We test AR and VR headsets at our customers' laboratories and build our own field equipment.
We need a wheeled test station: a six-axis robot arm moves a measuring head that looks into a headset held on a table.

1. We will build 30 stations a year.
2. Headsets are up to 170 mm wide, 105 mm deep, 80 mm high and 0.5 kg, with eyepieces 64 mm apart. Hold them without marks. Their strap stays on and must lie clear of the probe.
3. A seated operator loads the headset, so its eyepieces sit 650 to 850 mm above the floor. Hand adjustment: 5 mm each way along both level directions, 10 mm in height, 7° each way about three axes.
4. The probe looks from the wearer's pupil, 15 mm inside the headset's rear rim. It measures brightness, colour and focus for images from 0.3 m to infinity, and changes eyes within 2 s.
5. Arm: 4 kg at the tool face, 580 mm from shoulder to wrist centre, returning to a taught point within 0.05 mm. Tool face to ISO 9409-1-31.5-4-M5.
6. No axis may drop when power fails. Emergency stops at front, rear and on a hand unit, and a connection for a laboratory's own guard.
7. Parked, it passes an 800 mm door and a 10 mm sill, and is at most 1,100 mm long, 1,300 mm high and 180 kg.
8. Standing for work, it must not tip under 300 N pressed down on any table edge.
9. Supply: 230 V single phase, 10 A, 1,700 W at most, by an IEC C14 inlet.
10. Our other fixtures bolt down with M4 screws on a 20 mm grid.
11. The arm comes out whole for repair. The measuring head's lead is changed without opening the arm.
12. Use is indoors, dry, 15 to 30 °C. Keep dust and stray light off the optics.
13. The maker is a small-batch machine builder with two fitters, and cannot keep moulds or press tools for 30 sets.

# The design

**What loads the arm**

The worst pose is the arm straight out and level. I put 4 kg at the tool face and count the measuring head, 1.4 kg, on top of it. For the links I allow 5 kg for the upper arm, 4.5 for the elbow, 2 for the forearm and 1 for the wrist.

- Shoulder, J2: 9.81 × (4×0.644 + 1.4×0.75 + 1×0.58 + 2×0.48 + 4.5×0.32 + 5×0.14) = 72 N m.
- Elbow, J3: 9.81 × (4×0.364 + 1.4×0.47 + 1×0.30 + 2×0.20 + 4.5×0.04) = 29 N m.

A return error of 0.05 mm at 644 mm is only 16 seconds of arc. That rules out ordinary gearboxes with backlash, so every axis gets a strain wave reducer with its own crossed roller bearing.

**Sinking the arm into the cabinet**

The links are 280 and 300 mm, which gives the 580 mm reach. With the foot on the deck at 622 mm, the parked arm would stand 1,352 mm high, over the limit. I put the foot on a 20 mm steel shelf at 441 mm, and the top comes down to 1,171 mm. The table lies at 588 mm, so that a headset on its adjusters has its eyepieces at about 767 mm.

**A shoulder with no room for a motor**

A stock 60 mm servo with brake is 115 mm long, but the upper arm's waist is 92 mm across. J2 therefore has a frameless motor in a cup on the reducer's input end. Magnets 50 mm across and 19 mm long give π×0.05×0.019×0.025×20,000 Pa = 1.5 N m. A shaft through the reducer carries the brake on the far side, which holds 2.5×80 = 200 N m, friction not counted.

A size 20 reducer is rated 44 N m, too little for 72. Size 25 is rated 82.

Both big joints sit in forks. The reducer's bearing carries the far side and fixes the link endwise. A 75 × 95 mm ball bearing carries the near side and floats, with 1 mm of end room, so the two do not fight.

**Torque, axis by axis**

With about 67 % efficiency through belt and reducer:

- J1: no gravity load. The motor gives 1.27×80×0.67 = 68 N m; the reducer limits it to 44. At full stretch the inertia is about 3.8 kg m², so 12 rad/s² is available. Crossing 64 mm between eyes, 0.39 m from the axis, takes about a quarter of a second.
- J2: needs 72, has 80.
- J3: needs 29. At 80:1 its 0.5 N m motor would give 27, so I take 120:1. The motor then gives 40 and the reducer's 31 governs.
- J4: needs 9.81×(4×0.064 + 1.4×0.17) = 4.85, or about 5.05 with the wrist itself, and has 6.5.
- J5: needs the same 4.85 plus about 0.2 for the wrist's own overhang, so 5.05 against a rated 5.0. With 4 kg in all, head included, it needs 4.2.
- J6: the head's centre lies about 13 mm off the axis, so it needs 0.2 and has 3.5.

**Getting drive to the tool face**

J6's reducer leaves 43 mm between its shaft and the wrist's inner wall, and the smallest brake motor is 58 mm long. Its motor goes into the forearm beside J5's. A belt turns a cross shaft on the J5 axis, and equal mitre gears turn the corner. Their backlash lies ahead of the 50:1 reducer, which divides it by 50. The price is that J5 turns J6 a little, and the controller must correct it.

**Making the arm without permanent moulds**

The seven structural pieces are A356 sand castings with 4.5 mm walls, each round one core, with 1.3° draft and 2 mm of stock on machined faces. Milled from solid, the base alone would start as a 262 × 194 × 187 mm block of 26 kg. Die casting needs steel dies that the maker cannot keep; sand needs only patterns and core boxes. The arm's shell covers are printed in PA12 with 2.5 mm walls; motor plates are laser cut; hubs, shafts and rings are turned.

**Looking into a headset**

A straight camera would have to stand behind the headset, with its whole body in line with the eye. A periscope needs only a slim barrel there. Its 10 mm nose carries the aperture 17 mm ahead of the barrel's foremost edge, enough to reach 15 mm inside the rim. The barrel leans back 25°, so 30 mm above the line of sight its axis is 14 mm further from the headset's brow.

A liquid lens focuses. The f 50 and f 25 lenses multiply the eye's dioptres by about (50/25)² = 4, so 0.3 m asks for about 13 dioptres of the lens's 20. A filter wheel and camera measure brightness and colour, and a fibre feeds a small spectrometer. A shelf with foam seals shuts the optics off from the vented electronics.

**Holding the headset**

Bought hand stages are stacked: a jack, a turntable, two slides and two tilts. Two posts 178 mm apart in the clear carry bars with rubber pads. A small bridge behind the headset takes the strap, below the probe. The 10 mm aluminium table has M4 threads on the 20 mm grid. With 300 N on its front edge, the hole row over the frame sees 300×235/5,530 mm³ = 13 MPa, ignoring the steel bearer underneath.

**A cabinet that opens round the arm**

The frame is welded from steel box tube 40 mm wide. A hood in one piece would have to pass over the whole arm through a 197 mm hole. I split it near the arm's axis, and its halves slide off to front and rear once the table and the rear panel are off.

Outriggers put the feet 596 mm apart across and 497 mm along. With the arm stretched forward under load, I put the centre of the 140 kg at 90 mm ahead of the arm's axis. The front edge then carries 1,373×0.121/0.292 = 570 N before tipping. The feet wind up 15 mm to put the station on its castors.

**Cables and supply**

Loose cores run inside the arm, through the hollow J1 and J4 reducers and the hollow hubs at J2 and J3. At J4 four 3 mm cables, one of 4 and one of 2 fill 48 % of a 10.8 mm bore. The head's last lead runs outside, with a plug at each end. Mains passes a fused inlet and a 30 mA residual-current breaker to the bought controller and the 24 V supply.

**Building and servicing**

The arm is built, wired and tested on the bench, then lowered onto two pins and held by four M12 bolts. The hood closes round it; table, head and stages follow. The controller slides out on skids once the rear panel is off.

**Check against the brief**

1. Thirty a year: met for tooling; no piece needs a permanent mould or press tool. The fitters' hours are not costed.
2. Headset: met, 171 mm between the posts' feet and up to 95 mm under the pads; the depth is open at front and rear. The strap has 24 mm between the bridge and a level probe; the strap with the probe turned, and marking, are to be tested.
3. Height and adjustment: met, 767 mm; ±6.5 mm, 20 mm, ±10° and twice ±8°.
4. Probe reach: met looking straight ahead, 17 mm. Reach with the probe turned, focus, colour and the 2 s change: to be tested.
5. Payload and reach: met, 4 kg at 580 mm with the head counted in the 4 kg. Return within 0.05 mm: to be tested. Tool face: met.
6. Three stops and a guard socket: met. J2's brake holds 200 N m against 72: met. The other axes have brakes too, but no torque is specified yet; J3's needs at least 29/120 = 0.24 N m at the motor. Holding the full load on the belted axes is to be tested.
7. Width 694 mm over the foot pads, about 730 with the pendant's cable; length about 950 mm; height 1,171 mm; 14 mm under the raised pads: met. Mass is estimated at 140 kg, to be weighed.
8. Tipping: met by calculation, 570 N.
9. Supply: 1,700 W is not shown. The controller's 1,500 W and the 24 V supply's 150 W leave 50 W for losses, so the controller's input must be confirmed or capped. 1,700 W is 7.4 A at unity power factor, but over 10 A below 0.74; the true current is to be tested, and the controller may need power factor correction.
10. Grid: met.
11. Arm out whole: met, once table, rear panel and hood are off. Lead changed alone: met.
12. Seals are fitted; stray light and dust are to be tested. From 15 to 30 °C the arm grows 580×15×21.5×10⁻⁶ = 0.19 mm, so the return in item 5 needs a temperature correction or fresh teaching. The motors' heat at 30 °C has still to be worked out.
13. Maker's limits: met for tooling; labour as under 1.

Weak spots: with 4 kg on top of the head, J3 has almost nothing in hand and J5 is about 1 % over its rating. The buyer has yet to say whether that load is meant; if so, J5 needs a stronger reducer, and the links must be weighed to settle J3. A 4 kg tool by itself must have its centre within 55 mm of the tool face. Axis ranges are held by the controller alone, with no hard stops. A fault there could swing the arm into someone beside the station, so none should go to a laboratory until J1, J2 and J3 have fixed stops just outside their working travel, tried with the loaded arm at full speed. That need is missed: the swing has a cast lug, 12 mm wide, but the model has nothing for it to strike, and no stops at J2 and J3. J1, which now turns more than once round, will lose much of its travel. The working travel of each axis has to be settled first, then stops and castings that take the blow. At full stretch and 460° a second, J1 carries ½×3.8×8.03² = 122 J. Stopped within 5°, that is 1,400 N m, or 14 kN on a lug 0.1 m from the axis, the motor's push not counted. J2 and J3 need the same sum, with the arm's fall added. The operator's hands at the headset lie inside any such stops, so tests may run only with the laboratory's guard in place and wired to its socket. The loose cores rub on each other as joints turn, and their life is untested; a wired arm must be cycled before release. The camera sees only about 3° to each side by estimate, so the arm must sweep the rest of the field.

design.py (build123d, millimetres) builds the pieces and their assembly, and ends with product, the parts list, where each made piece names the folder of its shop programs. Its other words: bodies: what moves as one, the first standing still; joins: how the copies of a body hold; joints: a tree, each at 0 in the pose drawn; couples: gears, screws, belts and cables; cables: drawn only; order: each copy with the way it comes from, and how far; show: about six seconds of the product at work; yearly: how many are made in a year; spec: the ratings, loads, sizes and flows of such a product; drives: what moves each axis; tools: tool points with their payload. Part 1 of 5:

FILE: design.py
"""Near-eye display test station: a six-axis arm on a wheeled cabinet, with a measuring head and a headset fixture."""
import math
from collections import namedtuple
from functools import cache

from build123d import *


# ---------------------------------------------------------------- axes
FOOT_Z = 441  # the arm's foot on its shelf
J2_HEIGHT = 327
UPPER_ARM = 280
ELBOW_RISE = 10
FOREARM = 300
WRIST_TO_FLANGE = 64
J1_POSE, J5_POSE = 9, 90
HEAD_TILT = 25
HEAD_CORNER = (-17, 10, -38)  # middle of the head's upper front edge, from the flange

BASE = Pos(0, 0, FOOT_Z)
SHOULDER = Rot(0, 0, J1_POSE) * Pos(0, 0, FOOT_Z + J2_HEIGHT)
ELBOW = SHOULDER * Pos(0, 0, UPPER_ARM)
WRIST = ELBOW * Pos(-FOREARM, 0, ELBOW_RISE)
FLANGE = WRIST * Pos(0, 0, -WRIST_TO_FLANGE) * Rot(0, 0, -J1_POSE)
HEAD = FLANGE * Pos(HEAD_CORNER) * Rot(0, HEAD_TILT, 0)
FLOOR = Location()

WALL = 4.5  # of the castings
COVER_WALL = 2.5
STOCK = 2  # on cast faces that are machined
DRAFT = math.tan(math.radians(1.3))
LEAD_IN = 0.5
EDGE_BREAK = 0.3  # on milled edges that a hand meets
PLAY = 0.04  # of a pilot in its bore
PRESS = 0.02  # by which a pressed seat is tight
JOURNAL_FIT = 0.01  # by which a journal is larger than its bearing's bore, k5; half of it on the cross shaft
SLIP = 0.02  # of a pulley, a gear or a floating ring on its shaft
PIN_SLOT_TRAVEL = 0.5  # each way, of a pin that only clocks
MARK_D, MARK_DEPTH = 2.2, 1
PITCH = {2: 0.4, 2.5: 0.45, 3: 0.5, 4: 0.7, 5: 0.8, 6: 1, 8: 1.25, 12: 1.75}
CLEAR = {2: 2.4, 2.5: 2.9, 3: 3.4, 4: 4.5, 5: 5.5, 6: 6.6, 8: 9, 12: 13.5}

# ---------------------------------------------------------------- features
# A feature runs along "x", "y" or "z" from a to b; its spots are (y, z), (x, z) or (x, y).
ADD, CUT, KEEP = Mode.ADD, Mode.SUBTRACT, Mode.INTERSECT
CENTRE = ((0, 0),)
WAY = {"x": Vector(1, 0, 0), "y": Vector(0, 1, 0), "z": Vector(0, 0, 1)}


def level(axis, at):
    return {"x": Plane.YZ.offset(at), "y": Plane.XZ.offset(-at), "z": Plane.XY.offset(at)}[axis]


def polar(r, angle):
    return r * math.cos(math.radians(angle)), r * math.sin(math.radians(angle))


def radial(r, angle, y=0):
    """A point about the y axis."""
    u, v = polar(r, angle)
    return u, y, v


def circle_of(d, count, start=0):
    return [polar(d / 2, start + 360 * k / count) for k in range(count)]


def corners(u, v, about=(0, 0)):
    return [(about[0] + i * u, about[1] + j * v) for i in (-1, 1) for j in (-1, 1)]


def grid(us, vs):
    return [(u, v) for u in us for v in vs]


def panel(u0, u1, v0, v1, r=0):
    with BuildSketch() as sketch:
        with Locations(((u0 + u1) / 2, (v0 + v1) / 2)):
            RectangleRounded(abs(u1 - u0), abs(v1 - v0), r) if r else Rectangle(abs(u1 - u0), abs(v1 - v0))
    return sketch.sketch


def figure(*points):
    """A polygon; a third number rounds that corner."""
    with BuildSketch() as sketch:
        add(Face(Wire.make_polygon([p[:2] for p in points])))
        for u, v, *r in points:
            if r:
                fillet(sketch.vertices().sort_by_distance((u, v, 0))[0], r[0])
    return sketch.sketch


def girth(circles, inset=0):
    """The outline that a band takes anticlockwise round circles (u, v, r); a negative r is a hollow."""
    angles = [math.degrees(math.atan2(b[1] - a[1], b[0] - a[0]) - math.acos((a[2] - b[2]) / math.dist(a[:2], b[:2]))) for a, b in zip(circles, [*circles[1:], circles[0]])]
    on = lambda c, angle: Vector(*c[:2]) + Vector(*polar(c[2] - inset, angle))
    edges = []
    for k, c in enumerate(circles):
        first, last = angles[k - 1], angles[k]
        turn = (last - first) % 360 - 360 * (c[2] < 0)
        edges += [Edge.make_three_point_arc(on(c, first), on(c, first + turn / 2), on(c, last)), Edge.make_line(on(c, last), on(circles[(k + 1) % len(circles)], last))]
    return Face(Wire(edges))


def layers(*rows):
    """A solid ruled through rows (y, outline)."""
    return Solid.make_loft([level("y", y) * face.faces()[0].outer_wire() for y, face in rows], ruled=True)


def block(axis, a, b, sketch, mode=ADD):
    extrude(level(axis, a) * sketch, amount=abs(b - a), dir=WAY[axis] * math.copysign(1, b - a), mode=mode)


def rounds(axis, a, b, d, spots=CENTRE, mode=ADD):
    block(axis, a, b, Sketch([Face(Wire.make_circle(d / 2, Plane((*spot, 0)))) for spot in spots]), mode)


def holes(axis, a, b, d, spots=CENTRE):
    rounds(axis, a, b, d, spots, CUT)


def tapped(axis, a, b, m, spots=CENTRE):
    """Blind threads, drilled two pitches deeper."""
    holes(axis, a, b, m, spots)
    holes(axis, b, b + math.copysign(2 * PITCH[m], b - a), round(m - PITCH[m], 1), spots)


def spun(axis, profile, mode=ADD, spot=(0, 0)):
    """A profile of (radius, place along the axis), revolved."""
    plane = Plane(level(axis, 0).from_local_coords(spot), z_dir=WAY[axis])
    revolve(plane * (Plane.XZ * Face(Wire.make_polygon(profile))), Axis(plane.origin, plane.z_dir), mode=mode)


def seat(axis, a, b, d, spot=(0, 0)):
    """A bore with a lead-in at its mouth a."""
    spun(axis, [(0, a), (d / 2 + LEAD_IN, a), (d / 2, a + math.copysign(LEAD_IN, b - a)), (d / 2, b), (0, b)], CUT, spot)


def slanted(mouth, way, d, depth):
    add(Solid.make_cylinder(d / 2, depth, Plane(mouth, z_dir=way)), mode=CUT)


def zero_mark(spot, inward):
    """A dimple; it lies in line with another on the next link when the axis stands in its mastering pose."""
    inward = Vector(inward).normalized()
    slanted(Vector(spot) - inward * 2, inward, MARK_D, 2 + MARK_DEPTH)


def pin_slot(pins, width):
    """The slot for the second of two pins; it points at the first."""
    first, second = (Vector(*pin) for pin in pins)
    ends = [second + (second - first).normalized() * (end * PIN_SLOT_TRAVEL) for end in (-1, 1)]
    return girth([(end.X, end.Y, width / 2) for end in ends])


def beyond(axis, a, b, mode=CUT):
    block(axis, a, b, panel(-1000, 1000, -1000, 1000), mode)


def turned(profile):
    with BuildPart() as part:
        spun("z", profile)
    return part.part


def frame(origin, z, x):
    return Location(Plane(origin, x_dir=x, z_dir=z))


def places(parent, way, at, spots):
    """Places on a face that looks toward way ("+x" to "-z"), each with its z pointing that way."""
    return [parent * Location(Plane(level(way[1], at).from_local_coords(spot), z_dir=WAY[way[1]] * int(way[0] + "1"))) for spot in spots]


def female(m, axis, a, b, spots):
    return [{"male": False, "d": m, "pitch": PITCH[m], "from": level(axis, a).from_local_coords(s), "to": level(axis, b).from_local_coords(s)} for s in spots]


# ---------------------------------------------------------------- standard parts
CAP_HEAD = {2: (3.8, 1.5), 2.5: (4.5, 2), 3: (5.5, 2.5), 4: (7, 3), 5: (8.5, 4), 6: (10, 5), 8: (13, 6), 12: (18, 10)}  # ISO 4762: head, key
BUTTON_HEAD = {3: (5.7, 1.65, 2), 4: (7.6, 2.2, 2.5), 5: (9.5, 2.75, 3), 6: (10.5, 3.3, 4)}  # ISO 7380: head, height, key
NUTS = {3: (5.5, 2.4), 4: (7, 3.2), 12: (18, 6)}  # ISO 4032, and ISO 4035 for M12: flats, height


@cache
def make_screw(name):
    standard, size = name.split(" M")
    m, length = map(float, size.split("x"))
    shank = [(0, -length), (0.39 * m, -length), (m / 2, 0.11 * m - length), (m / 2, 0)]
    with BuildPart() as screw:
        if standard == "ISO4026":
            key, high = m / 2, 0
            spun("z", [*shank, (0, 0)])
        elif standard == "ISO4762":
            (head, key), high = CAP_HEAD[m], m
            spun("z", [*shank, (head / 2, 0), (head / 2, 0.9 * m), (head / 2 - 0.1 * m, m), (0, m)])
        else:
            head, high, key = BUTTON_HEAD[m]
            spun("z", [*shank, (head / 2, 0), (head / 2, 0.15 * high), (0.4 * head, 0.65 * high), (0.23 * head, high), (0, high)])
        with BuildSketch(Plane.XY.offset(high)):
            RegularPolygon(key / 2, 6, major_radius=False)
        extrude(amount=-0.55 * high or -0.4 * m, mode=CUT)
    return screw.part


@cache
def make_dowel(d, length):
    return turned([(0, 0), (0.4 * d, 0), (d / 2, 0.1 * d), (d / 2, length - 0.1 * d), (0.4 * d, length), (0, length)])


@cache
def make_ring(inside, outside, high):
    return turned([(inside / 2, 0), (outside / 2, 0), (outside / 2, high), (inside / 2, high)])


def hexagon(a, b, flats):
    with BuildSketch() as sketch:
        RegularPolygon(flats / 2, 6, major_radius=False)
    block("z", a, b, sketch.sketch)


Bearing = namedtuple("Bearing", "bore outside width")
HUB_BEARING, WRIST_BEARING, SHAFT_BEARING = Bearing(75, 95, 10), Bearing(25, 37, 7), Bearing(5, 13, 4)


def make_inner_ring(b):
    return make_ring(b.bore, b.bore + 0.32 * (b.outside - b.bore), b.width)


def make_outer_ring(b):
    return make_ring(b.bore + 0.32 * (b.outside - b.bore) + 0.2, b.outside, b.width)


# ---------------------------------------------------------------- drives
# A reducer's flange stands on z = 0, its output face looks up and its input looks down.
Reducer = namedtuple("Reducer", "flange thick circle count screw body depth top length bore shaft face out_circle out_count out_screw hub in_circle")
SIZE_25 = Reducer(115, 9, 102, 12, 4, 90, 27.5, 21, 54.5, 29, 35, 76, 57, 12, 4, 42, 35.5)
SIZE_20 = Reducer(95, 8, 84, 12, 3, 74, 25.5, 19, 50.5, 21, 26, 62, 46, 8, 4, 34, 27.5)
SIZE_17 = Reducer(84, 7, 74, 12, 3, 64, 28.5, 20, 55.5, 19, 24, 54, 40, 12, 3, 32, 25.5)
SIZE_14 = Reducer(74, 7, 64, 8, 3, 54, 26, 19, 51.5, 14, 18, 45, 34, 8, 3, 27, 20.5)
SIZE_11_REAR = Reducer(48, 4, 42, 6, 2.5, 34, 1, 19.5, 30.5, 0, 5, 24, 14, 4, 3, 0, 0)
SIZE_11_FRONT = Reducer(48, 4, 42, 6, 2.5, 34, 13, 8, 45, 0, 5, 24, 14, 4, 3, 0, 0)
# Two dowels take the torque of each size 11 output. They are pressed into the wrist and the tool flange, flush with the web's back, so no press bears on a reducer's bearing.
WRIST_PILOT, OUTPUT_PIN, OUTPUT_PIN_LENGTH, OUTPUT_PINS = 2.5, 3, 8, circle_of(SIZE_11_REAR.out_circle, 2)
# A motor's flange face lies on z = 0 and its shaft looks up. The large one is a stock 60 mm servo with brake. The other two are housed to order round frameless multi-pole kits,
# with 20 of the motor section left for end windings, flange and bearings: at an air-gap shear of 20 kPa their magnets give 0.5 and 0.19 N m.
Motor = namedtuple("Motor", "square length pilot pitch screw shaft tip rotor")
SHAFT_END = 15  # from a motor's face to the end of its pulley
MOTOR_400, MOTOR_200, MOTOR_50 = Motor(60, 115, 50, 24.75, 4, 14, 30, 30), Motor(50, 64, 34, 19, 3, 8, SHAFT_END, 32.5), Motor(35, 58, 22, 13.5, 3, 5, SHAFT_END, 22.75)
MOTOR_PLATE, MOTOR_ENDS, BELT_TRAVEL = 3, 10, 1  # every motor slides this far each way to tension its belt
BELT_PITCH, BELT_LAND, BELT_BACK = 3, 0.38, 0.8
NARROW, WIDE = 6, 9  # HTD 3M, for 67 N of working pull, and 3GT, for 180 N; the peaks of axes 1 and 3 ask 88 and 47 N
TOOTH_WIDTH, PULLEY_FLANGE = {NARROW: 7, WIDE: 9.5}, 0.5
PULLEY_WIDTH = {width: teeth + 2 * PULLEY_FLANGE for width, teeth in TOOTH_WIDTH.items()}
BELT_PLANE = {width: SHAFT_END - pulley / 2 for width, pulley in PULLEY_WIDTH.items()}
Groove = namedtuple("Groove", "depth root tip mouth")  # radii at root and tip, and the width between the tips' centres
GROOVES, BELT_TOOTH = {NARROW: Groove(1.25, 0.91, 0.28, 2.44), WIDE: Groove(1.15, 0.85, 0.25, 2.28)}, 0.85
SHAFT_FLAT, INPUT_THREAD = 0.5, 4.5
Belt = namedtuple("Belt", "driven driver teeth width")
BELTS = {"J1": Belt(44, 44, 102, WIDE), "J3": Belt(40, 40, 86, NARROW), "J4": Belt(36, 30, 71, NARROW), "J5": Belt(16, 20, 76, NARROW), "J6": Belt(16, 16, 73, NARROW)}
MITRE_MODULE, MITRE_TEETH, MITRE_FACE, MITRE_BACK, MITRE_HUB, MITRE_SCREW = 0.8, 20, 3.5, 17, 12, -14


def flange_holes(r):
    return circle_of(r.circle, r.count, 180 / r.count)


def output_holes(r):
    return circle_of(r.out_circle, r.out_count, 180 / r.out_count)


def thread_depth(r):
    return 1.5 * r.out_screw if r.bore else 5.8


def input_holes(r, count=3):
    """Of the six threads in the input's end, every second is used."""
    return circle_of(r.in_circle, count)


@cache
def make_reducer_housing(r):
    body, low, high = r.body / 2 - PLAY / 4, -r.depth, r.top - 3
    with BuildPart() as case:
        spun("z", [(r.shaft / 2 + 0.3, low), (body - 0.6, low), (body, low + 0.6), (body, 0), (r.flange / 2, 0), (r.flange / 2, r.thick), (body, r.thick), (body, high - 0.6),
                   (body - 0.6, high), (r.face / 2 + 0.3, high), (r.face / 2 + 0.3, 2), (r.shaft / 2 + 0.3, 2)])
        holes("z", 0, r.thick, CLEAR[r.screw], flange_holes(r))
        if r is SIZE_25:  # its motor sits on a pilot at the input end
            spun("z", [(STATOR_D / 2, low), (r.body / 2, low), (r.body / 2, low + CUP_PILOT), (STATOR_D / 2, low + CUP_PILOT)], CUT)
            holes("z", low, low + CUP_PILOT + CUP_THREAD, 3, CUP_SCREWS)
    return case.part


@cache
def make_reducer_output(r):
    face, middle = r.face / 2 - PLAY / 4, r.shaft / 2 + 0.3 if r.bore else 0
    with BuildPart() as disc:
        spun("z", [(middle, 2.2), (face, 2.2), (face, r.top - 0.4), (face - 0.4, r.top), (middle, r.top)])
        holes("z", r.top, r.top - thread_depth(r), r.out_screw, output_holes(r))
        if not r.bore:
            holes("z", r.top, r.top - thread_depth(r), OUTPUT_PIN, OUTPUT_PINS)
    return disc.part


def flat_on(d, a, b):
    block("z", a, b, panel(d / 2 - SHAFT_FLAT, d, -d, d), CUT)


@cache
def make_reducer_input(r):
    end = r.top - r.length
    with BuildPart() as shaft:
        if r.bore:
            spun("z", [(r.bore / 2, end), (r.hub / 2, end), (r.hub / 2, -r.depth - 0.4), (r.shaft / 2, -r.depth - 0.4), (r.shaft / 2, r.top), (r.bore / 2, r.top)])
            holes("z", end, end + INPUT_THREAD, 3, input_holes(r, 6))
        else:
            rounds("z", end, 1.9, r.shaft)
            flat_on(r.shaft, end, end + (PULLEY_WIDTH[NARROW] if r is SIZE_11_REAR else 10))
    return shaft.part


def motor_stations(m):
    """Where the stator, the brake and the resolver end."""
    return -0.55 * m.length, -0.81 * m.length, -m.length


@cache
def make_motor_stator(m):
    end = motor_stations(m)[0]
    with BuildPart() as case:
        block("z", 0, -7, panel(-m.square / 2, m.square / 2, -m.square / 2, m.square / 2, 0.1 * m.square))
        rounds("z", 0, 2, m.pilot)
        rounds("z", -7, end, m.square - 2)
        holes("z", 1 - MOTOR_ENDS, end + MOTOR_ENDS - 1, m.rotor + 0.8)
        holes("z", 2, end, m.shaft + 0.2)
        holes("z", 0, -7, m.screw, corners(m.pitch, m.pitch))
    return case.part


@cache
def make_motor_brake(m):
    start, end, _ = motor_stations(m)
    with BuildPart() as brake:
        rounds("z", start, end, m.square - 6)
        holes("z", start - 2, start - 5, 0.7 * m.square + 1)
        holes("z", start, end, m.shaft + 0.6)
    return brake.part


@cache
def make_motor_resolver(m):
    _, start, end = motor_stations(m)
    with BuildPart() as cap:
        rounds("z", start, end, 0.62 * m.square)
        block("z", start, end + 1, panel(0, m.square / 2 - 3, -5, 5, 1))  # keyed sockets, one for phases and brake and one for the resolver
        holes("z", start, end + 2, 0.35 * m.square + 1)
    return cap.part


@cache
def make_motor_rotor(m):
    stator, brake, end = motor_stations(m)
    with BuildPart() as rotor:
        rounds("z", m.tip, end + 3, m.shaft)
        rounds("z", -MOTOR_ENDS, stator + MOTOR_ENDS, m.rotor)  # magnets
        rounds("z", stator - 2.2, stator - 4.8, 0.7 * m.square)  # brake disc
        rounds("z", brake - 2, end + 3, 0.35 * m.square)  # resolver rotor
        flat_on(m.shaft, m.tip, SHAFT_END - PULLEY_WIDTH[WIDE if m is MOTOR_400 else NARROW])
    return rotor.part


def pitch_radius(teeth):
    return teeth * BELT_PITCH / (2 * math.pi)


def belt_span(b):
    """The distance between the pulleys, and the slant of the runs."""
    r1, r2, span = pitch_radius(b.driven), pitch_radius(b.driver), 80
    for _ in range(20):
        slant = math.asin((r1 - r2) / span)
        span = (b.teeth * BELT_PITCH - r1 * (math.pi + 2 * slant) - r2 * (math.pi - 2 * slant)) / (2 * math.cos(slant))
    return span, slant


def on_belt(b, s, h):
    """The point s along the belt from the top of the driven pulley, and h outside its pitch line."""
    r1, r2, (span, slant) = pitch_radius(b.driven), pitch_radius(b.driver), belt_span(b)
    run, wrap, top = span * math.cos(slant), r2 * (math.pi - 2 * slant), 90 - math.degrees(slant)
    s %= b.teeth * BELT_PITCH
    if s < run:
        return Vector(*polar(r1 + h, top)) + Vector(*polar(s, top - 90))
    if s < run + wrap:
        return Vector(span, 0) + Vector(*polar(r2 + h, top - math.degrees((s - run) / r2)))
    if s < 2 * run + wrap:
        return Vector(span, 0) + Vector(*polar(r2 + h, -top)) + Vector(*polar(s - run - wrap, -top - 90))
    return Vector(*polar(r1 + h, -top - math.degrees((s - 2 * run - wrap) / r1)))


@cache
def make_belt(b):
    land, edges = 0.03 - BELT_LAND, []
    for s in range(0, b.teeth * BELT_PITCH, BELT_PITCH):
        root = on_belt(b, s + BELT_TOOTH, land)
        edges += [Edge.make_three_point_arc(on_belt(b, s - BELT_TOOTH, land), on_belt(b, s, land - BELT_TOOTH - 0.1), root), Edge.make_line(root, on_belt(b, s + BELT_PITCH - BELT_TOOTH, land))]
    back = girth([(0, 0, pitch_radius(b.driven) + BELT_BACK), (belt_span(b)[0], 0, pitch_radius(b.driver) + BELT_BACK)])
    with BuildPart() as belt:
        block("z", -b.width / 2, b.width / 2, Face(back.outer_wire(), [Wire(edges)]))
    return belt.part


def toothed(teeth, width):
    """The section of pulley stock: round roots, flared flanks and rounded tips."""
    g, outside = GROOVES[width], pitch_radius(teeth) - BELT_LAND
    half = math.degrees(math.asin(g.mouth / 2 / (outside - g.tip)))
    space = ((outside - g.tip, -half, g.tip), (outside - g.depth + g.root, 0, -g.root), (outside - g.tip, half, g.tip))
    return girth([(*polar(at, 360 * k / teeth + turn), r) for k in range(teeth) for at, turn, r in space])


@cache
def make_motor_pulley(teeth, bore, width, flanged=True):
    """Only the motors' pulleys have flanges, so a belt slides onto the driven one from its end."""
    outside, end = 2 * (pitch_radius(teeth) - BELT_LAND), PULLEY_WIDTH[width] / 2
    with BuildPart() as pulley:
        block("z", -end, end, toothed(teeth, width))
        for side in (-1, 1) if flanged else ():
            rounds("z", side * (end - PULLEY_FLANGE), side * end, outside + 3)
        block("z", -end, end, d_bore(bore), CUT)
        holes("x", 0, outside / 2, 3)  # the set screw lies under the belt's teeth
    return pulley.part


def d_bore(d):
    with BuildSketch() as bore:
        Circle((d + SLIP) / 2)
        add(panel(d / 2 - SHAFT_FLAT + SLIP, d, -d, d), mode=CUT)
    return bore.sketch


def pulley_profile(r, b, length):
    """The teeth begin at z = 0; the rim at the hub's end centres the pulley on the reducer's input."""
    outside, hub, bore, rim = pitch_radius(b.driven), r.hub / 2 - 0.2, r.bore / 2, r.hub / 2 + PLAY / 2
    neck = [(outside, TOOTH_WIDTH[b.width]), (hub, TOOTH_WIDTH[b.width]), (hub, length - 2), (rim + 1.2, length - 2)]
    return [(bore + LEAD_IN, 0), (outside, 0), *neck, (rim + 1.2, length + 2), (rim + 0.3, length + 2), (rim, length + 1.7), (rim, length), (bore, length), (bore, LEAD_IN)]


def reducer_pulley(r, b, length):
    with BuildPart() as pulley:
        spun("z", pulley_profile(r, b, length))
        block("z", 0, length + 2, toothed(b.driven, b.width), KEEP)
        holes("z", 0, length, CLEAR[3], input_holes(r))
    return pulley.part


PULLEY_LENGTH = {"J1": 16, "J3": 36, "J4": 21}


def make_j1_pulley():
    return reducer_pulley(SIZE_20, BELTS["J1"], PULLEY_LENGTH["J1"])


def make_j3_pulley():
    return reducer_pulley(SIZE_17, BELTS["J3"], PULLEY_LENGTH["J3"])


def make_j4_pulley():
    return reducer_pulley(SIZE_14, BELTS["J4"], PULLEY_LENGTH["J4"])


# Axis 2 has no belt. A frameless motor sits in a cup on the reducer's input end, and a shaft through the reducer turns the brake on the swing; z = 0 is the input's end face.
# The magnets, 50 across and 19 long, give 1.5 N m at 20 kPa.
STATOR_D, ROTOR_D, ROTOR_BORE, AIR_GAP, STACK, END_TURNS = 76, 50, 42, 0.4, (-1, -20), 5.5
RESOLVER, RESOLVER_ROTOR, RESOLVER_SEAT = Bearing(10, 37, 16), 20, -28
CUP_PILOT, CUP_THREAD, CUP_SCREWS, CUP_LEADS = 2, 8, circle_of(82.5, 4, -15), [polar(29, 120)]
CUP_R, CUP_FLOOR, CUP_BACK, CUP_NOSE = SIZE_25.body / 2 - 0.5, -27, -30, RESOLVER_SEAT - RESOLVER.width
CUP_FACE, CUP_BORE, NOSE_BORE = SIZE_25.length - SIZE_25.top - SIZE_25.depth + CUP_PILOT, (STATOR_D + PLAY) / 2, (RESOLVER.outside + PLAY) / 2
CUP = [(CUP_BORE + LEAD_IN, CUP_FACE), (CUP_R, CUP_FACE), (CUP_R, CUP_BACK + 0.3), (CUP_R - 0.3, CUP_BACK), (NOSE_BORE + 2.5, CUP_BACK), (NOSE_BORE + 2.5, CUP_NOSE + 0.8), (NOSE_BORE + 1.7, CUP_NOSE),
       (NOSE_BORE + LEAD_IN, CUP_NOSE), (NOSE_BORE, CUP_NOSE + LEAD_IN), (NOSE_BORE, RESOLVER_SEAT), (NOSE_BORE - 1, RESOLVER_SEAT), (NOSE_BORE - 1, CUP_FLOOR), (CUP_BORE - 1, CUP_FLOOR),
       (CUP_BORE - 1, STACK[1]), (CUP_BORE, STACK[1]), (CUP_BORE, CUP_FACE - LEAD_IN)]
ROTOR_HUB, SHAFT_FRONT, SHAFT_NECK, STUB_D, STUB_PILOT, STUB_FLANGE, STUB_SCREWS = -21, SIZE_25.length - 0.5, (8, 6, 44), 10, 3, 4, circle_of(20.5, 3)  # the neck: radius, from, to
SHAFT_LAND, HUB_R, RESOLVER_PIN, STUB_R = ((d - PLAY) / 2 for d in (SIZE_25.bore, ROTOR_BORE, RESOLVER.bore, STUB_D))
ROTOR_SHAFT = [(0, SHAFT_FRONT - STUB_PILOT - 1), (STUB_D / 2, SHAFT_FRONT - STUB_PILOT - 1), (STUB_D / 2, SHAFT_FRONT - LEAD_IN), (STUB_D / 2 + LEAD_IN, SHAFT_FRONT), (SHAFT_LAND - LEAD_IN, SHAFT_FRONT),
               (SHAFT_LAND, SHAFT_FRONT - LEAD_IN), (SHAFT_LAND, SHAFT_NECK[2]), (SHAFT_NECK[0], SHAFT_NECK[2]), (SHAFT_NECK[0], SHAFT_NECK[1]), (SHAFT_LAND, SHAFT_NECK[1]), (SHAFT_LAND, 0),
               (HUB_R + 1.5, 0), (HUB_R + 1.5, STACK[0]), (HUB_R, STACK[0]), (HUB_R, ROTOR_HUB + LEAD_IN), (HUB_R - LEAD_IN, ROTOR_HUB), (7, ROTOR_HUB), (7, RESOLVER_SEAT), (RESOLVER_PIN, RESOLVER_SEAT),
               (RESOLVER_PIN, CUP_NOSE + LEAD_IN), (RESOLVER_PIN - LEAD_IN, CUP_NOSE), (0, CUP_NOSE)]
BRAKE_D, BRAKE_HIGH, BRAKE_HUB, BRAKE_SCREWS, BRAKE_RING_D, BRAKE_RING_HIGH = 80, 20, (22, 1, 26), circle_of(72, 3), 84, 5  # the hub: diameter, from, to; z = 0 is the brake's foot
BRAKE_FOOT, BRAKE_GRUB = SIZE_25.length + 6.5 + BRAKE_RING_HIGH, 23
BRAKE_RING_R, BRAKE_PILOT = (BRAKE_RING_D - PLAY) / 2, (BRAKE_D + PLAY) / 2
BRAKE_RING = [(32.75, 0), (32.75, -BRAKE_RING_HIGH), (BRAKE_RING_R - LEAD_IN, -BRAKE_RING_HIGH), (BRAKE_RING_R, LEAD_IN - BRAKE_RING_HIGH), (BRAKE_RING_R, 2), (BRAKE_PILOT + LEAD_IN, 2),
              (BRAKE_PILOT, 2 - LEAD_IN), (BRAKE_PILOT, 0)]
STUB_SHOULDER, STUB_END = BRAKE_FOOT + BRAKE_HUB[1], BRAKE_FOOT + BRAKE_HUB[2]
STUB = [(0, SHAFT_FRONT - STUB_PILOT), (STUB_R - LEAD_IN, SHAFT_FRONT - STUB_PILOT), (STUB_R, SHAFT_FRONT - STUB_PILOT + LEAD_IN), (STUB_R, SHAFT_FRONT), (14, SHAFT_FRONT), (14, SHAFT_FRONT + STUB_FLANGE),
        (7, SHAFT_FRONT + STUB_FLANGE), (7, STUB_SHOULDER), (STUB_D / 2, STUB_SHOULDER), (STUB_D / 2, STUB_END - LEAD_IN), (STUB_D / 2 - LEAD_IN, STUB_END), (0, STUB_END)]


def make_j2_motor_cup():
    with BuildPart() as cup:
        spun("z", CUP)
        holes("z", CUP_FACE, CUP_BACK, CLEAR[3], CUP_SCREWS)
        holes("z", CUP_FLOOR, CUP_BACK, 6, CUP_LEADS)
    return cup.part


def make_j2_stator():
    with BuildPart() as stator:
        rounds("z", *STACK, STATOR_D)
        rounds("z", STACK[0] + END_TURNS, STACK[1] - END_TURNS, STATOR_D - 5)
        holes("z", STACK[0] + END_TURNS, STACK[1] - END_TURNS, ROTOR_D + 2 * AIR_GAP)
    return stator.part


def make_j2_rotor_shaft():
    with BuildPart() as shaft:
        spun("z", ROTOR_SHAFT)
        holes("z", 0, ROTOR_HUB, CLEAR[3], input_holes(SIZE_25))
        tapped("z", SHAFT_FRONT, SHAFT_FRONT - 5.5, 3, STUB_SCREWS)
    return shaft.part


def make_j2_input_stub():
    with BuildPart() as stub:
        spun("z", STUB)
        flat_on(STUB_D, STUB_SHOULDER, STUB_END)
        holes("z", SHAFT_FRONT, SHAFT_FRONT + STUB_FLANGE, CLEAR[3], STUB_SCREWS)
    return stub.part


def make_brake_ring():
    """It lifts the brake over the heads of the output's screws."""
    with BuildPart() as ring:
        spun("z", BRAKE_RING)
        holes("z", 0, -BRAKE_RING_HIGH, CLEAR[3], BRAKE_SCREWS)
    return ring.part


def make_j2_brake():
    with BuildPart() as brake:
        rounds("z", 0, BRAKE_HIGH, BRAKE_D)
        holes("z", 0, BRAKE_HIGH, BRAKE_HUB[0] + 2)
        holes("z", 14.8, 18.2, 66)
        holes("z", 0, BRAKE_HIGH, CLEAR[3], BRAKE_SCREWS)
    return brake.part


def make_j2_brake_hub():
    d, low, high = BRAKE_HUB
    with BuildPart() as hub:
        rounds("z", low, high, d)
        rounds("z", 15, 18, 64)  # friction disc
        block("z", low, high, d_bore(STUB_D), CUT)
        holes("x", 0, d / 2, 3, [(0, BRAKE_GRUB)])
    return hub.part


@cache
def make_mitre_gear():
    """The pitch cone's apex is the origin, and the gear lies below it."""
    cone, step = MITRE_MODULE * MITRE_TEETH / math.sqrt(2), 360 / MITRE_TEETH
    toe = 1 - MITRE_FACE / cone
    meridian = lambda h: ((cone + h * MITRE_MODULE) / math.sqrt(2), (h * MITRE_MODULE - cone) / math.sqrt(2))
    flank = [(-1.3, 0.31), (0, 0.22), (0.5, 0.16), (0.9, 0.09)]  # height in modules, half the thickness in pitches
    heel = [Vector(*polar(meridian(h)[0], side * half * step), meridian(h)[1]) for side, order in ((-1, 1), (1, -1)) for h, half in flank[::order]]
    heel = [p - Vector(1, 0, -1) * (p.dot(Vector(1, 0, -1)) / 2 - cone / math.sqrt(2)) for p in heel]
    tooth = Solid.make_loft([Wire.make_polygon([p * k for p in heel]) for k in (toe, 1)], ruled=True)
    r, z = meridian(-1.15)
    with BuildPart() as gear:
        spun("z", [(0, z * toe * 0.98), (r * toe * 0.98, z * toe * 0.98), (r * 1.02, z * 1.02), (MITRE_HUB / 2, z - 1.5), (MITRE_HUB / 2, -MITRE_BACK), (0, -MITRE_BACK)])
        with PolarLocations(0, MITRE_TEETH):
            add(tooth)
        block("z", 0, -MITRE_BACK, d_bore(SHAFT_BEARING.bore), CUT)
        holes("x", 0, MITRE_HUB / 2, 3, [(0, MITRE_SCREW)])
    return gear.part


def motor_plate(m, outline, slots, slot_screw):
    with BuildPart() as plate:
        block("z", 0, MOTOR_PLATE, outline)
        holes("z", 0, MOTOR_PLATE, m.pilot + 0.3)
        holes("z", 0, MOTOR_PLATE, CLEAR[m.screw], corners(m.pitch, m.pitch))
        with BuildSketch():  # the slots tension the belt
            with Locations(*slots):
                SlotCenterToCenter(2 * BELT_TRAVEL, CLEAR[slot_screw])
        extrude(amount=MOTOR_PLATE, mode=CUT)
    return plate.part


# The plates of motors 3 and 4 hang by their wings on two angles each, whose upright slots tension the belt.
ANGLE_WIDE, ANGLE_THICK, ANGLE_LEG, ANGLE_SCREW, ANGLE_SLOT = 10, 3, 15, 9, 10


def wing_reach(m):
    return m.square / 2 + 2 + ANGLE_WIDE / 2


def wing_screws(m, ledge):
    return [(side * wing_reach(m), ledge + ANGLE_SLOT) for side in (-1, 1)]


def hung_plate(m, ledge):
    """The angles stand on ledges that lie so far above the motor's axis."""
    half, end, low, top = m.square / 2, wing_reach(m) + ANGLE_WIDE / 2, ledge + 2 + BELT_TRAVEL, max(m.square / 2, ledge + ANGLE_LEG)
    side = [(half, -half, 4), (half, low, 1), (end, low, 2), (end, top, 4)]
    with BuildPart() as plate:
        block("z", 0, MOTOR_PLATE, figure(*side, *((-u, v, r) for u, v, r in side[::-1])))
        holes("z", 0, MOTOR_PLATE, m.pilot + 0.3)
        holes("z", 0, MOTOR_PLATE, CLEAR[m.screw], corners(m.pitch, m.pitch))
        holes("z", 0, MOTOR_PLATE, 3, wing_screws(m, ledge))
    return plate.part


@cache
def make_motor_angle():
    """Its foot lies on z = 0 and its upright against y = 0."""
    with BuildPart() as angle:
        block("x", -ANGLE_WIDE / 2, ANGLE_WIDE / 2, figure((0, 0), (ANGLE_LEG, 0), (ANGLE_LEG, ANGLE_THICK), (ANGLE_THICK, ANGLE_THICK), (ANGLE_THICK, ANGLE_LEG), (0, ANGLE_LEG)))
        holes("z", 0, ANGLE_THICK, CLEAR[3], [(0, ANGLE_SCREW)])
        block("y", 0, ANGLE_THICK, girth([(0, ANGLE_SLOT + end * BELT_TRAVEL, CLEAR[3] / 2) for end in (-1, 1)]), CUT)
    return angle.part


def tube_profile(r, head, length):
    """A fixed tube that keeps the cables off a reducer's spinning bore; its flange lies under the output's screws."""
    outside, bore, flange, pilot = r.bore / 2 - 0.6, r.bore / 2 - 1.6, r.out_circle / 2 + r.out_screw + 0.5, (head - 2 * PLAY) / 2
    return [(bore + 1.5, TUBE_FLANGE), (flange, TUBE_FLANGE), (flange, 0), (pilot, 0), (pilot, -4.5), (pilot - 0.3, -4.8), (outside, -4.8), (outside, -length), (bore + 0.5, -length),
            (bore, 1.5 - length), (bore, TUBE_FLANGE - 2.5)]


TUBE_HEAD, TUBE_LENGTH, TUBE_FLANGE = {"J1": 30, "J4": 22}, {"J1": 79, "J4": 83}, 2
J1_TUBE, J4_TUBE = tube_profile(SIZE_20, TUBE_HEAD["J1"], TUBE_LENGTH["J1"]), tube_profile(SIZE_14, TUBE_HEAD["J4"], TUBE_LENGTH["J4"])


def cable_tube(r, profile):
    with BuildPart() as tube:
        spun("z", profile)
        holes("z", 0, TUBE_FLANGE, CLEAR[r.out_screw], output_holes(r))
    return tube.part


def make_j1_cable_tube():
    return cable_tube(SIZE_20, J1_TUBE)


def make_j4_cable_tube():
    return cable_tube(SIZE_14, J4_TUBE)


# ---------------------------------------------------------------- base
PILOT_DEPTH, HUB_PILOT = 1.5, 2.5  # of the recesses for outputs and for hubs
BASE_TOP, BASE_RING, BASE_COLUMN = 187, 194, 146
FOOT_SIZE, FOOT_THICK, FOOT_BOLTS, FOOT_PINS = 172, 14, corners(74, 74), [(-78, 0), (0, 79)]
FOOT_SLOT_WIDTH, FOOT_PIN_DEPTH = 6.02, 9  # the front pin locates the arm on its shelf; the far one only clocks it, in a slot
BOX_REAR, BOX_HALF, BOX_TOP = 165, 51, 178
TAIL_REAR, TAIL_HALF = 128.5, 49.5  # the ring's top runs on over the motor
J1_SEAT = BASE_TOP + 2 + PILOT_DEPTH - SIZE_20.top
J1_MOTOR = (belt_span(BELTS["J1"])[0], 0)
J1_FACE = J1_SEAT + SIZE_20.top - SIZE_20.length - PULLEY_LENGTH["J1"] + TOOTH_WIDTH[WIDE] / 2 - BELT_PLANE[WIDE]
J1_SLOTS = corners(16, 38.5)
J1_PLATE_SCREWS = [(J1_MOTOR[0] + u, v) for u, v in J1_SLOTS]
REAR_PLATE_SCREWS = grid((-43, 43), (22, 80, 168))
REAR_PLATE = 3
BOARD_Z, BOARD_SIZE, BOARD_HOLES, BOARD_STAND = 120, (70, 80), corners(31, 36), 8
POWER_SOCKET, SIGNAL_SOCKET, CAMERA_SOCKET, BATTERY = (-13.5, 37), (20, 62), (-24, 69), (22.5, 26)  # the sockets differ in size, so their leads can't be swapped
BASE_PORTS = {36: POWER_SOCKET, 24: SIGNAL_SOCKET, 20: BATTERY, 12: CAMERA_SOCKET}  # by thread
BOARD_PLUGS = {"signal": (-17, -29), "resolvers": (8, -29), "battery": (-29, -27)}
SEAT_CUP, SEAT_RING, BASE_RIB, BASE_RIBS = 53, 8, 5, range(45, 316, 45)  # the reducer's cup hangs in a thick ring and on seven ribs
BASE_EARTH = (35, -77)


@cache
def base_skin():
    box = lambda inset: panel(0, BOX_REAR + STOCK, -STOCK, BOX_TOP - inset)
    tail = lambda inset: panel(0, TAIL_REAR - inset, BOX_TOP - WALL, BASE_TOP + STOCK)
    with BuildPart() as skin:
        spun("z", [(0, 5), (BASE_COLUMN / 2, 5), (BASE_COLUMN / 2, 150), (BASE_RING / 2, 175), (BASE_RING / 2, BASE_TOP + STOCK), (0, BASE_TOP + STOCK)])
        block("z", -STOCK, FOOT_THICK, panel(-FOOT_SIZE / 2, FOOT_SIZE / 2, -FOOT_SIZE / 2, FOOT_SIZE / 2, 12))
        add(layers((-BOX_HALF, box(BOX_HALF * DRAFT)), (0, box(0)), (BOX_HALF, box(BOX_HALF * DRAFT))))
        add(layers((-TAIL_HALF, tail(TAIL_HALF * DRAFT)), (0, tail(0)), (TAIL_HALF, tail(TAIL_HALF * DRAFT))))
    return skin.part


@cache
def base_room():
    inner, half, roof = BASE_COLUMN / 2 - WALL, BOX_HALF - WALL, J1_SEAT - 11
    with BuildPart() as room:
        spun("z", [(0, -10), (inner, -10), (inner, 152), (inner + 24, 177), (inner + 24, BASE_TOP - SEAT_RING), (SEAT_CUP + 3, BASE_TOP - SEAT_RING), (SEAT_CUP, BASE_TOP - SEAT_RING - 3),
                   (SEAT_CUP, roof), (0, roof)])
        block("x", 56, BOX_REAR - WALL, panel(-half, half, -10, BOX_TOP - WALL - 1.5, 4))
        block("x", 56, TAIL_REAR - WALL - 1.5, panel(WALL - TAIL_HALF, TAIL_HALF - WALL, 150, BASE_TOP - SEAT_RING, 4))
        for angle in BASE_RIBS:
            block("z", roof, BASE_TOP, Rot(0, 0, angle) * panel(SEAT_CUP - 3, BASE_RING / 2, -BASE_RIB / 2, BASE_RIB / 2), CUT)
        block("x", BOX_REAR - WALL, BOX_REAR + 10, panel(-37, 37, 12, BOX_TOP - 12, 6))
        rounds("x", BOX_REAR - 12, BOX_REAR, 11, REAR_PLATE_SCREWS, CUT)
        for x, y in J1_PLATE_SCREWS:
            block("z", J1_FACE + MOTOR_PLATE, J1_FACE + MOTOR_PLATE + 13, panel(x - 5, x + 5, y - math.copysign(5, y), math.copysign(60, y), 4), CUT)
    return room.part


def make_base():
    with BuildPart() as base:
        add(base_skin())
        add(base_room(), mode=CUT)
        beyond("z", 0, -10)
        beyond("z", BASE_TOP, BASE_TOP + 10)
        beyond("x", BOX_REAR, BOX_REAR + 10)
        holes("z", BASE_TOP, J1_SEAT, SIZE_20.flange + 2)
        seat("z", J1_SEAT, J1_SEAT - 12, SIZE_20.body)
        tapped("z", J1_SEAT, J1_SEAT - 7.5, 3, flange_holes(SIZE_20))
        holes("z", 0, FOOT_THICK, CLEAR[12], FOOT_BOLTS)
        holes("z", 0, FOOT_PIN_DEPTH, 6, FOOT_PINS[:1])
        block("z", 0, FOOT_PIN_DEPTH, pin_slot(FOOT_PINS, FOOT_SLOT_WIDTH), CUT)
        holes("z", 0, FOOT_THICK, 4, [BASE_EARTH])
        tapped("z", J1_FACE + MOTOR_PLATE, J1_FACE + MOTOR_PLATE + 9, 4, J1_PLATE_SCREWS)
        tapped("x", BOX_REAR, BOX_REAR - 8, 4, REAR_PLATE_SCREWS)
        holes("y", -BASE_RING / 2, 1.5 - BASE_RING / 2, 3.5, [(0, BASE_TOP - 3)])  # zero mark of axis 1
    return base.part


def make_j1_motor_plate():
    return motor_plate(MOTOR_400, figure((-31, -33, 4), (-23, -44, 4), (31, -44, 4), (31, 44, 4), (-23, 44, 4), (-31, 33, 4)), J1_SLOTS, 4)


def make_base_plate():
    with BuildPart() as plate:
        block("z", 0, REAR_PLATE, panel(1 - BOX_HALF, BOX_HALF - 1, 4, BOX_TOP - 2, 5))
        holes("z", 0, REAR_PLATE, CLEAR[4], REAR_PLATE_SCREWS)
        holes("z", 0, REAR_PLATE, CLEAR[3], [(u, BOARD_Z + v) for u, v in BOARD_HOLES])
        for d, spot in BASE_PORTS.items():
            holes("z", 0, REAR_PLATE, d + 0.3, [spot])
    return plate.part


def make_resolver_board():
    with BuildPart() as board:
        block("z", 0, 1.6, panel(-BOARD_SIZE[0] / 2, BOARD_SIZE[0] / 2, -BOARD_SIZE[1] / 2, BOARD_SIZE[1] / 2))
        holes("z", 0, 1.6, 3.2, BOARD_HOLES)
    return board.part


@cache
def make_standoff(length):
    with BuildPart() as post:
        with BuildSketch():
            RegularPolygon(2.75, 6, major_radius=False)
        extrude(amount=length)
        holes("z", 0, length, 3)
    return post.part


@cache
def make_socket(thread, high):
    """A round panel socket with its key: the collar stands on z = 0."""
    with BuildPart() as socket:
        spun("z", [(0, -10), (thread / 2, -10), (thread / 2, 0), (0.62 * thread, 0), (0.62 * thread, 2.5), (thread / 2, 2.5), (thread / 2, high), (0.38 * thread, high), (0.38 * thread, high - 5), (0, high - 5)])
        block("z", high - 5, high, panel(0.28 * thread, 0.42 * thread, -0.06 * thread, 0.06 * thread))
    return socket.part


BATTERY_DEPTH, BATTERY_CAP = 46, 28


def make_backup_battery():
    """A panel holder for one AA cell, whose cap unscrews from outside."""
    return turned([(0, -BATTERY_DEPTH), (9, -BATTERY_DEPTH), (9, -10), (10, -10), (10, 0), (12, 0), (12, 3), (10.5, 3), (10.5, BATTERY_CAP - 1), (9.5, BATTERY_CAP), (0, BATTERY_CAP)])


@cache
def make_panel_nut(thread):
    with BuildPart() as nut:
        with BuildSketch():
            RegularPolygon(thread / 2 + 2, 6, major_radius=False)
        extrude(amount=3)
        holes("z", 0, 3, thread)
    return nut.part


# ---------------------------------------------------------------- swing; its origin is on axis 2
SWING_UNDER, SWING_FLOOR, SWING_DECK = BASE_TOP + 2 - J2_HEIGHT, -130, -104
CHEEK_GAP, NEAR_GAP, BARREL_END = 50, 52.5, 47  # the forks' far and near faces, and the half width of what turns in them; with its reducer a link goes in with 2 a side to spare
FORK_SIDE = {-1: NEAR_GAP, 1: CHEEK_GAP}
SWING_SEAM = 78
SWING_CHEEK = [(0, 0, 66), (-30, -106, 24), (30, -106, 24)]
SWING_COVER = [(0, 0, 66), (-41, -91, 13), (41, -91, 13)]
SWING_CREASE = [(0, -1, 50), (-34, -91, 12), (34, -91, 12)]
SWING_CROWN = [(-110, 96.5), (-80, 99.5), (-30, 104), (10, 105), (45, 103), (75, 97)]  # height, radius about axis 1
SWING_SCREWS = [(side * u, v) for side in (-1, 1) for u, v in ((48, 35), (57, -22), (48, -79))]
FLOOR_LID, FLOOR_SCREWS = (132, 92), corners(50, 37)  # the lid over the output screws
STOP_LUG = 108
SWING_EARTH, SWING_TOOLING = (35, 12), (-35, -12)  # both threads hold the casting on the mill's plate
CABLE_WAY, CABLE_WAY_OUT = {-1: 48, 1: 20}, 73.5  # the widths of the cored ways up the cheeks, for the harness and for the brake's lead, and where they end
J2_MARK = 170  # the angle of the zero marks of axis 2
HUB_CIRCLE, HUB_BORE, HUB_LENGTH = 67.5, 60, 24  # the hollow hubs opposite reducers 2 and 3
HUB_JACKS = circle_of(HUB_CIRCLE, 2, 45)
# The reducer's bearing holds the link endwise. The support bearing is pressed on its hub, and its outer ring floats in the cheek, with end room to the lip
HUB_SEAT, HUB_FLOAT, HUB_HOUSING = -NEAR_GAP - 3, 1, HUB_BEARING.outside + 0.01
TUBE_PAD, TUBE_SEAT = {"J1": 63, "J4": 50}, {"J1": 57, "J4": 42}  # cored pads, and the faces milled in them for the cable tubes and output screws
HUB_JOURNAL = (HUB_BEARING.bore + JOURNAL_FIT) / 2
HUB = [(HUB_BORE / 2 + 1, 0), (HUB_JOURNAL - LEAD_IN, 0), (HUB_JOURNAL, LEAD_IN), (HUB_JOURNAL, HUB_LENGTH - 3), (40, HUB_LENGTH - 3), (40, HUB_LENGTH),
       (HUB_BORE / 2 + 0.5, HUB_LENGTH), (HUB_BORE / 2, HUB_LENGTH - 0.5), (HUB_BORE / 2, 1)]


@cache
def swing_skin():
    deck = lambda inset: figure((-110, SWING_UNDER - STOCK), (110, SWING_UNDER - STOCK), (110, -126 - inset), (66, SWING_DECK - inset), (-66, SWING_DECK - inset), (-110, -126 - inset))
    with BuildPart() as skin:
        rounds("z", SWING_UNDER - STOCK, SWING_DECK, BASE_RING)
        add(layers((-100, deck(50 * DRAFT)), (-NEAR_GAP, deck(0)), (CHEEK_GAP, deck(0)), (100, deck(50 * DRAFT))), mode=KEEP)
        for side, gap in FORK_SIDE.items():
            add(layers((side * gap, girth(SWING_CHEEK)), (side * (SWING_SEAM + STOCK), girth(SWING_CHEEK, 30 * DRAFT))))
            blend = [(gap + 1, SWING_DECK - 1), (gap + 1, SWING_DECK + 4), (gap, SWING_DECK + 4), (gap, SWING_DECK, 3.5), (gap - 4, SWING_DECK), (gap - 4, SWING_DECK - 1)]
            block("x", -53.5, 53.5, figure(*((side * y, *rest) for y, *rest in blend[::side])))
        block("z", SWING_UNDER - STOCK, -121, panel(-STOP_LUG, -85, -6, 6))
        add(layers((-90, girth([(-14, -121, 7), (14, -121, 7)])), (-99, girth([(-14, -121, 7), (14, -121, 7)], 0.6))))  # pad of the calibration mark
    return skin.part


def cheek_boss(axis_at):
    """Leaves the metal for a support bearing's seat in a near cheek."""
    rounds("y", -NEAR_GAP + 10, HUB_SEAT - HUB_BEARING.width - STOCK, HUB_BEARING.outside + 11, [axis_at], CUT)


def hub_seat(axis_at):
    holes("y", HUB_SEAT - HUB_BEARING.width - 10, HUB_SEAT - HUB_BEARING.width, HUB_BEARING.outside + 6, [axis_at])
    seat("y", HUB_SEAT - HUB_BEARING.width, HUB_SEAT + HUB_FLOAT, HUB_HOUSING, axis_at)
    holes("y", HUB_SEAT, -NEAR_GAP + 1, HUB_BEARING.outside - 3, [axis_at])


def output_seat(r, axis_at, lead_in=True):
    """Where a reducer's output is bolted to a far cheek."""
    spots = [(axis_at[0] + u, axis_at[1] + v) for u, v in output_holes(r)]
    if lead_in:
        seat("y", CHEEK_GAP, CHEEK_GAP + PILOT_DEPTH, r.face, axis_at)
    else:
        holes("y", CHEEK_GAP, CHEEK_GAP + PILOT_DEPTH, r.face, [axis_at])
    holes("y", OUTPUT_BOSS + 10, OUTPUT_BOSS, r.face + 4, [axis_at])
    holes("y", CHEEK_GAP, OUTPUT_BOSS, r.shaft + 4, [axis_at])
    holes("y", CHEEK_GAP, OUTPUT_BOSS, CLEAR[r.out_screw], spots)


OUTPUT_BOSS = CHEEK_GAP + PILOT_DEPTH + 6.5

@cache
def swing_room():
    with BuildPart() as room:
        block("z", SWING_FLOOR, SWING_DECK - WALL, figure((-60, -48, 8), (-25, -84, 8), (25, -84, 8), (60, -48, 8), (60, 48, 8), (25, 84, 8), (-25, 84, 8), (-60, 48, 8)))
        rounds("z", SWING_DECK - 10, SWING_DECK, 12, FLOOR_SCREWS, CUT)
        block("z", SWING_FLOOR + 1, SWING_DECK + 5, panel(-42, 42, -35, 35, 10))
        for side, gap in FORK_SIDE.items():
            block("z", SWING_DECK - 10, -85, panel(-CABLE_WAY[side] / 2, CABLE_WAY[side] / 2, side * (gap + WALL + 0.5), side * CABLE_WAY_OUT, 5))
            block("y", side * (gap + WALL), side * (SWING_SEAM + 10), girth(SWING_COVER, WALL + 1))
            rounds("y", side * gap, side * (SWING_SEAM + 10), 11, SWING_SCREWS, CUT)
        cheek_boss((0, 0))
        rounds("y", CHEEK_GAP, OUTPUT_BOSS + STOCK, BRAKE_RING_D + 8, mode=CUT)
        rounds("z", SWING_FLOOR - 1, SWING_FLOOR + STOCK, TUBE_PAD["J1"], mode=CUT)
    return room.part


def make_swing():
    with BuildPart() as swing:
        add(swing_skin())
        add(swing_room(), mode=CUT)
        beyond("z", SWING_UNDER, SWING_UNDER - 10)
        for side in (-1, 1):
            block("y", side * SWING_SEAM, side * 110, panel(-100, 100, SWING_DECK - 0.3, 100), CUT)
            tapped("y", side * SWING_SEAM, side * (SWING_SEAM - 7), 3, SWING_SCREWS)
        seat("z", SWING_UNDER, SWING_UNDER + PILOT_DEPTH, SIZE_20.face)
        holes("z", SWING_UNDER, SWING_FLOOR, TUBE_HEAD["J1"])
        holes("z", SWING_FLOOR, SWING_FLOOR + STOCK, TUBE_SEAT["J1"])
        holes("z", SWING_UNDER, SWING_FLOOR, CLEAR[4], output_holes(SIZE_20))
        tapped("z", SWING_DECK, SWING_DECK - 7, 3, FLOOR_SCREWS)
        tapped("y", -99, -93, 4, [(-13, -121), (13, -121)])
        holes("y", -99, -97.5, 9, [(0, -121)])  # seat of the calibration tool
        holes("y", -BASE_RING / 2, 3 - BASE_RING / 2, 3.5, [(0, SWING_UNDER + 4)])  # zero mark of axis 1
        zero_mark(radial(SWING_CHEEK[0][2], J2_MARK, -NEAR_GAP - 2.5), radial(-1, J2_MARK))
        holes("z", SWING_UNDER, SWING_FLOOR, 4, [SWING_EARTH, SWING_TOOLING])
        hub_seat((0, 0))
        output_seat(SIZE_25, (0, 0), lead_in=False)  # no chamfer mill reaches it through the near cheek, so the output's own chamfer leads in
        seat("y", OUTPUT_BOSS + STOCK, OUTPUT_BOSS, BRAKE_RING_D)
        holes("y", CHEEK_GAP, OUTPUT_BOSS, 3, BRAKE_SCREWS)
    return swing.part


def make_floor_lid():
    with BuildPart() as lid:
        rounds("z", 0, 1.5, FLOOR_LID[0])
        beyond("y", -FLOOR_LID[1] / 2, FLOOR_LID[1] / 2, KEEP)
        holes("z", 0, 1.5, CLEAR[3], FLOOR_SCREWS)
    return lid.part


def cover_holes(seam, side, spots):
    holes("y", side * seam, side * (seam + 3), CLEAR[3], spots)
    holes("y", side * (seam + 3), side * (seam + 40), 6.5, spots)


def swing_cover_body(wall):
    with BuildPart() as body:
        with BuildSketch(Plane.XZ):
            with BuildLine():
                crown = Spline([(r - wall, z) for z, r in SWING_CROWN])
                Polyline(crown @ 1, (0, SWING_CROWN[-1][0]), (0, SWING_CROWN[0][0]), crown @ 0)
            make_face()
        revolve(axis=Axis.Z)
        add(layers((SWING_SEAM - wall, girth(SWING_COVER, 0.7 + wall)), (SWING_SEAM + 4, girth(SWING_COVER, 1 + wall)), (108, girth(SWING_CREASE, wall))), mode=KEEP)
    return body.part


@cache
def make_swing_cover():
    with BuildPart() as room:
        add(swing_cover_body(COVER_WALL))
        rounds("y", SWING_SEAM - 5, 110, 11, SWING_SCREWS, CUT)
    with BuildPart() as cover:
        add(swing_cover_body(0))
        add(room.part, mode=CUT)
        cover_holes(SWING_SEAM, 1, SWING_SCREWS)
    return cover.part


@cache
def make_support_hub():
    with BuildPart() as hub:
        spun("z", HUB)
        holes("z", 0, HUB_LENGTH, CLEAR[3], circle_of(HUB_CIRCLE, 4))
        holes("z", 0, HUB_LENGTH, 4, HUB_JACKS)  # jacking threads
    return hub.part


GUARD_R, GUARD_WALL, GUARD_DEPTH, GUARD_ROOF, GUARD_FLANGE = 22.5, 1.5, 14, 1, 2


def make_pulley_guard():
    """A hood over the input pulley of axis 3, open toward the motor, along x; the cables pass outside it. It has its own screws, in the hub's jacking threads, and clears the heads of the hub's."""
    hood = lambda r: figure((-r, -r, r - 0.5), (40, -r), (40, r), (-r, r, r - 0.5))
    reach, top = HUB_BORE / 2 - 1, HUB_LENGTH + GUARD_FLANGE
    with BuildPart() as guard:
        block("z", 0, top, figure((0, 0), polar(60, -45), polar(60, 45)))  # the leg
        holes("z", 0, top, 2 * reach - 4)
        block("z", -GUARD_DEPTH, GUARD_ROOF, hood(GUARD_R))
        block("z", -GUARD_DEPTH, GUARD_ROOF - GUARD_WALL, hood(GUARD_R - GUARD_WALL), CUT)
        rounds("z", -GUARD_DEPTH, top, 2 * reach, mode=KEEP)
        spun("z", [(reach - 0.5, HUB_LENGTH), (40, HUB_LENGTH), (40, top), (reach + 1, top), (reach - 0.5, top - 1)])
        holes("z", HUB_LENGTH, top, CAP_HEAD[3][0] + 1, circle_of(HUB_CIRCLE, 4))
        holes("z", HUB_LENGTH, top, CLEAR[4], HUB_JACKS)
    return guard.part


def seal_ring_profile(recess, outside):
    """A labyrinth ring, pressed into the mouth of a reducer's recess; a groove parts its rim from the barrel."""
    spigot, bore, neck = recess / 2 + 0.045, recess / 2 - 2.5, outside / 2 - 1.5
    return [(bore, -3), (spigot - 0.3, -3), (spigot, -2.7), (spigot, 0), (neck, 0), (neck, 0.8), (outside / 2, 0.8), (outside / 2, 1.6), (bore, 1.6)]


J2_RECESS, J3_RECESS = SIZE_25.flange + 1, SIZE_17.flange + 2
J2_RING, J3_RING = seal_ring_profile(J2_RECESS, 121), seal_ring_profile(J3_RECESS, 101)


def make_j2_seal_ring():
    return turned(J2_RING)


def make_j3_seal_ring():
    return turned(J3_RING)


# ---------------------------------------------------------------- upper arm; its origin is on axis 2
# height, front, rear, near side, far side, near bevel (along x, along y), far bevel
ARM_ROWS = [(0, -40, 53, -46, 46, 8, 13, 8, 10), (30, -39, 59, -46, 46, 9, 13, 9, 11), (52, -31, 61, -46, 46, 11, 13, 10, 11), (72, -22, 62, -46, 46, 12, 13, 10, 12),
            (94, -21, 62, -47, 46, 12, 13, 10, 12), (110, -21, 63, -61, 50, 12, 14, 10, 12), (128, -22, 64, -80, 65, 12, 17, 10, 12), (152, -26, 65, -91, 75, 13, 18, 10, 12),
            (180, -35, 66, -96, 81, 15, 19, 11, 11), (212, -50, 66, -96, 84, 16, 19, 11, 11), (245, -61, 66, -96, 84, 16, 19, 11, 11), (272, -66, 66, -96, 84, 16, 19, 11, 11),
            (UPPER_ARM, -66, 66, -96, 84, 16, 19, 11, 11)]
SHOULDER_BARREL, ARM_PARTING = 62, -19
J3_AT = (0, UPPER_ARM)
J2_SEAT = CHEEK_GAP + PILOT_DEPTH - SIZE_25.top  # the drive of axis 2
SPLIT = -25.5  # the plane in which the arm's two castings meet
SUPPORT_EARTH, EARTH_BOSS = (-5, 205), -68
J2_LEAN = 15  # of the hub's screws; the cables pass between the upper two
J2_HUB_SCREWS, HUB_WALL = circle_of(HUB_CIRCLE, 4, J2_LEAN), HUB_PILOT + 3 - BARREL_END
SUPPORT_ANGLES, WAIST_SCREW = (180, 235, 305, 0), (-5, 72)
SUPPORT_SCREWS, SUPPORT_RIBS = [*(polar(50, a) for a in SUPPORT_ANGLES), WAIST_SCREW, (54.5, 108), (4, 154)], [*(polar(56, a) for a in SUPPORT_ANGLES), (-13, WAIST_SCREW[1])]
SUPPORT_PINS, PIN_DEPTH = [(0, -55.5), (-14, 138)], 7
PIN_SLOT_WIDTH = 4.02  # the lower pin locates the support; the upper one only clocks it, in a slot that points at the lower
SUPPORT_SEAT = SPLIT - 13
FORK = [(-38, 132, 10), (-2, 152, -14), (95, 121, 10), (95, 400, 10), (-95, 400, 10)]  # the gap between the cheeks; the hollow circle is its floor's crest
EYE_NOTCH, EYE_NOTCH_HALF = [(50, 128, 11), (90, 112, 11), (90, 190, 11), (16, 190, 11)], 19  # lets the elbow's cable eye pass
ARM_SEAM = {-1: 76, 1: 72}
ARM_COVER_FOOT = {-1: 128, 1: 160}
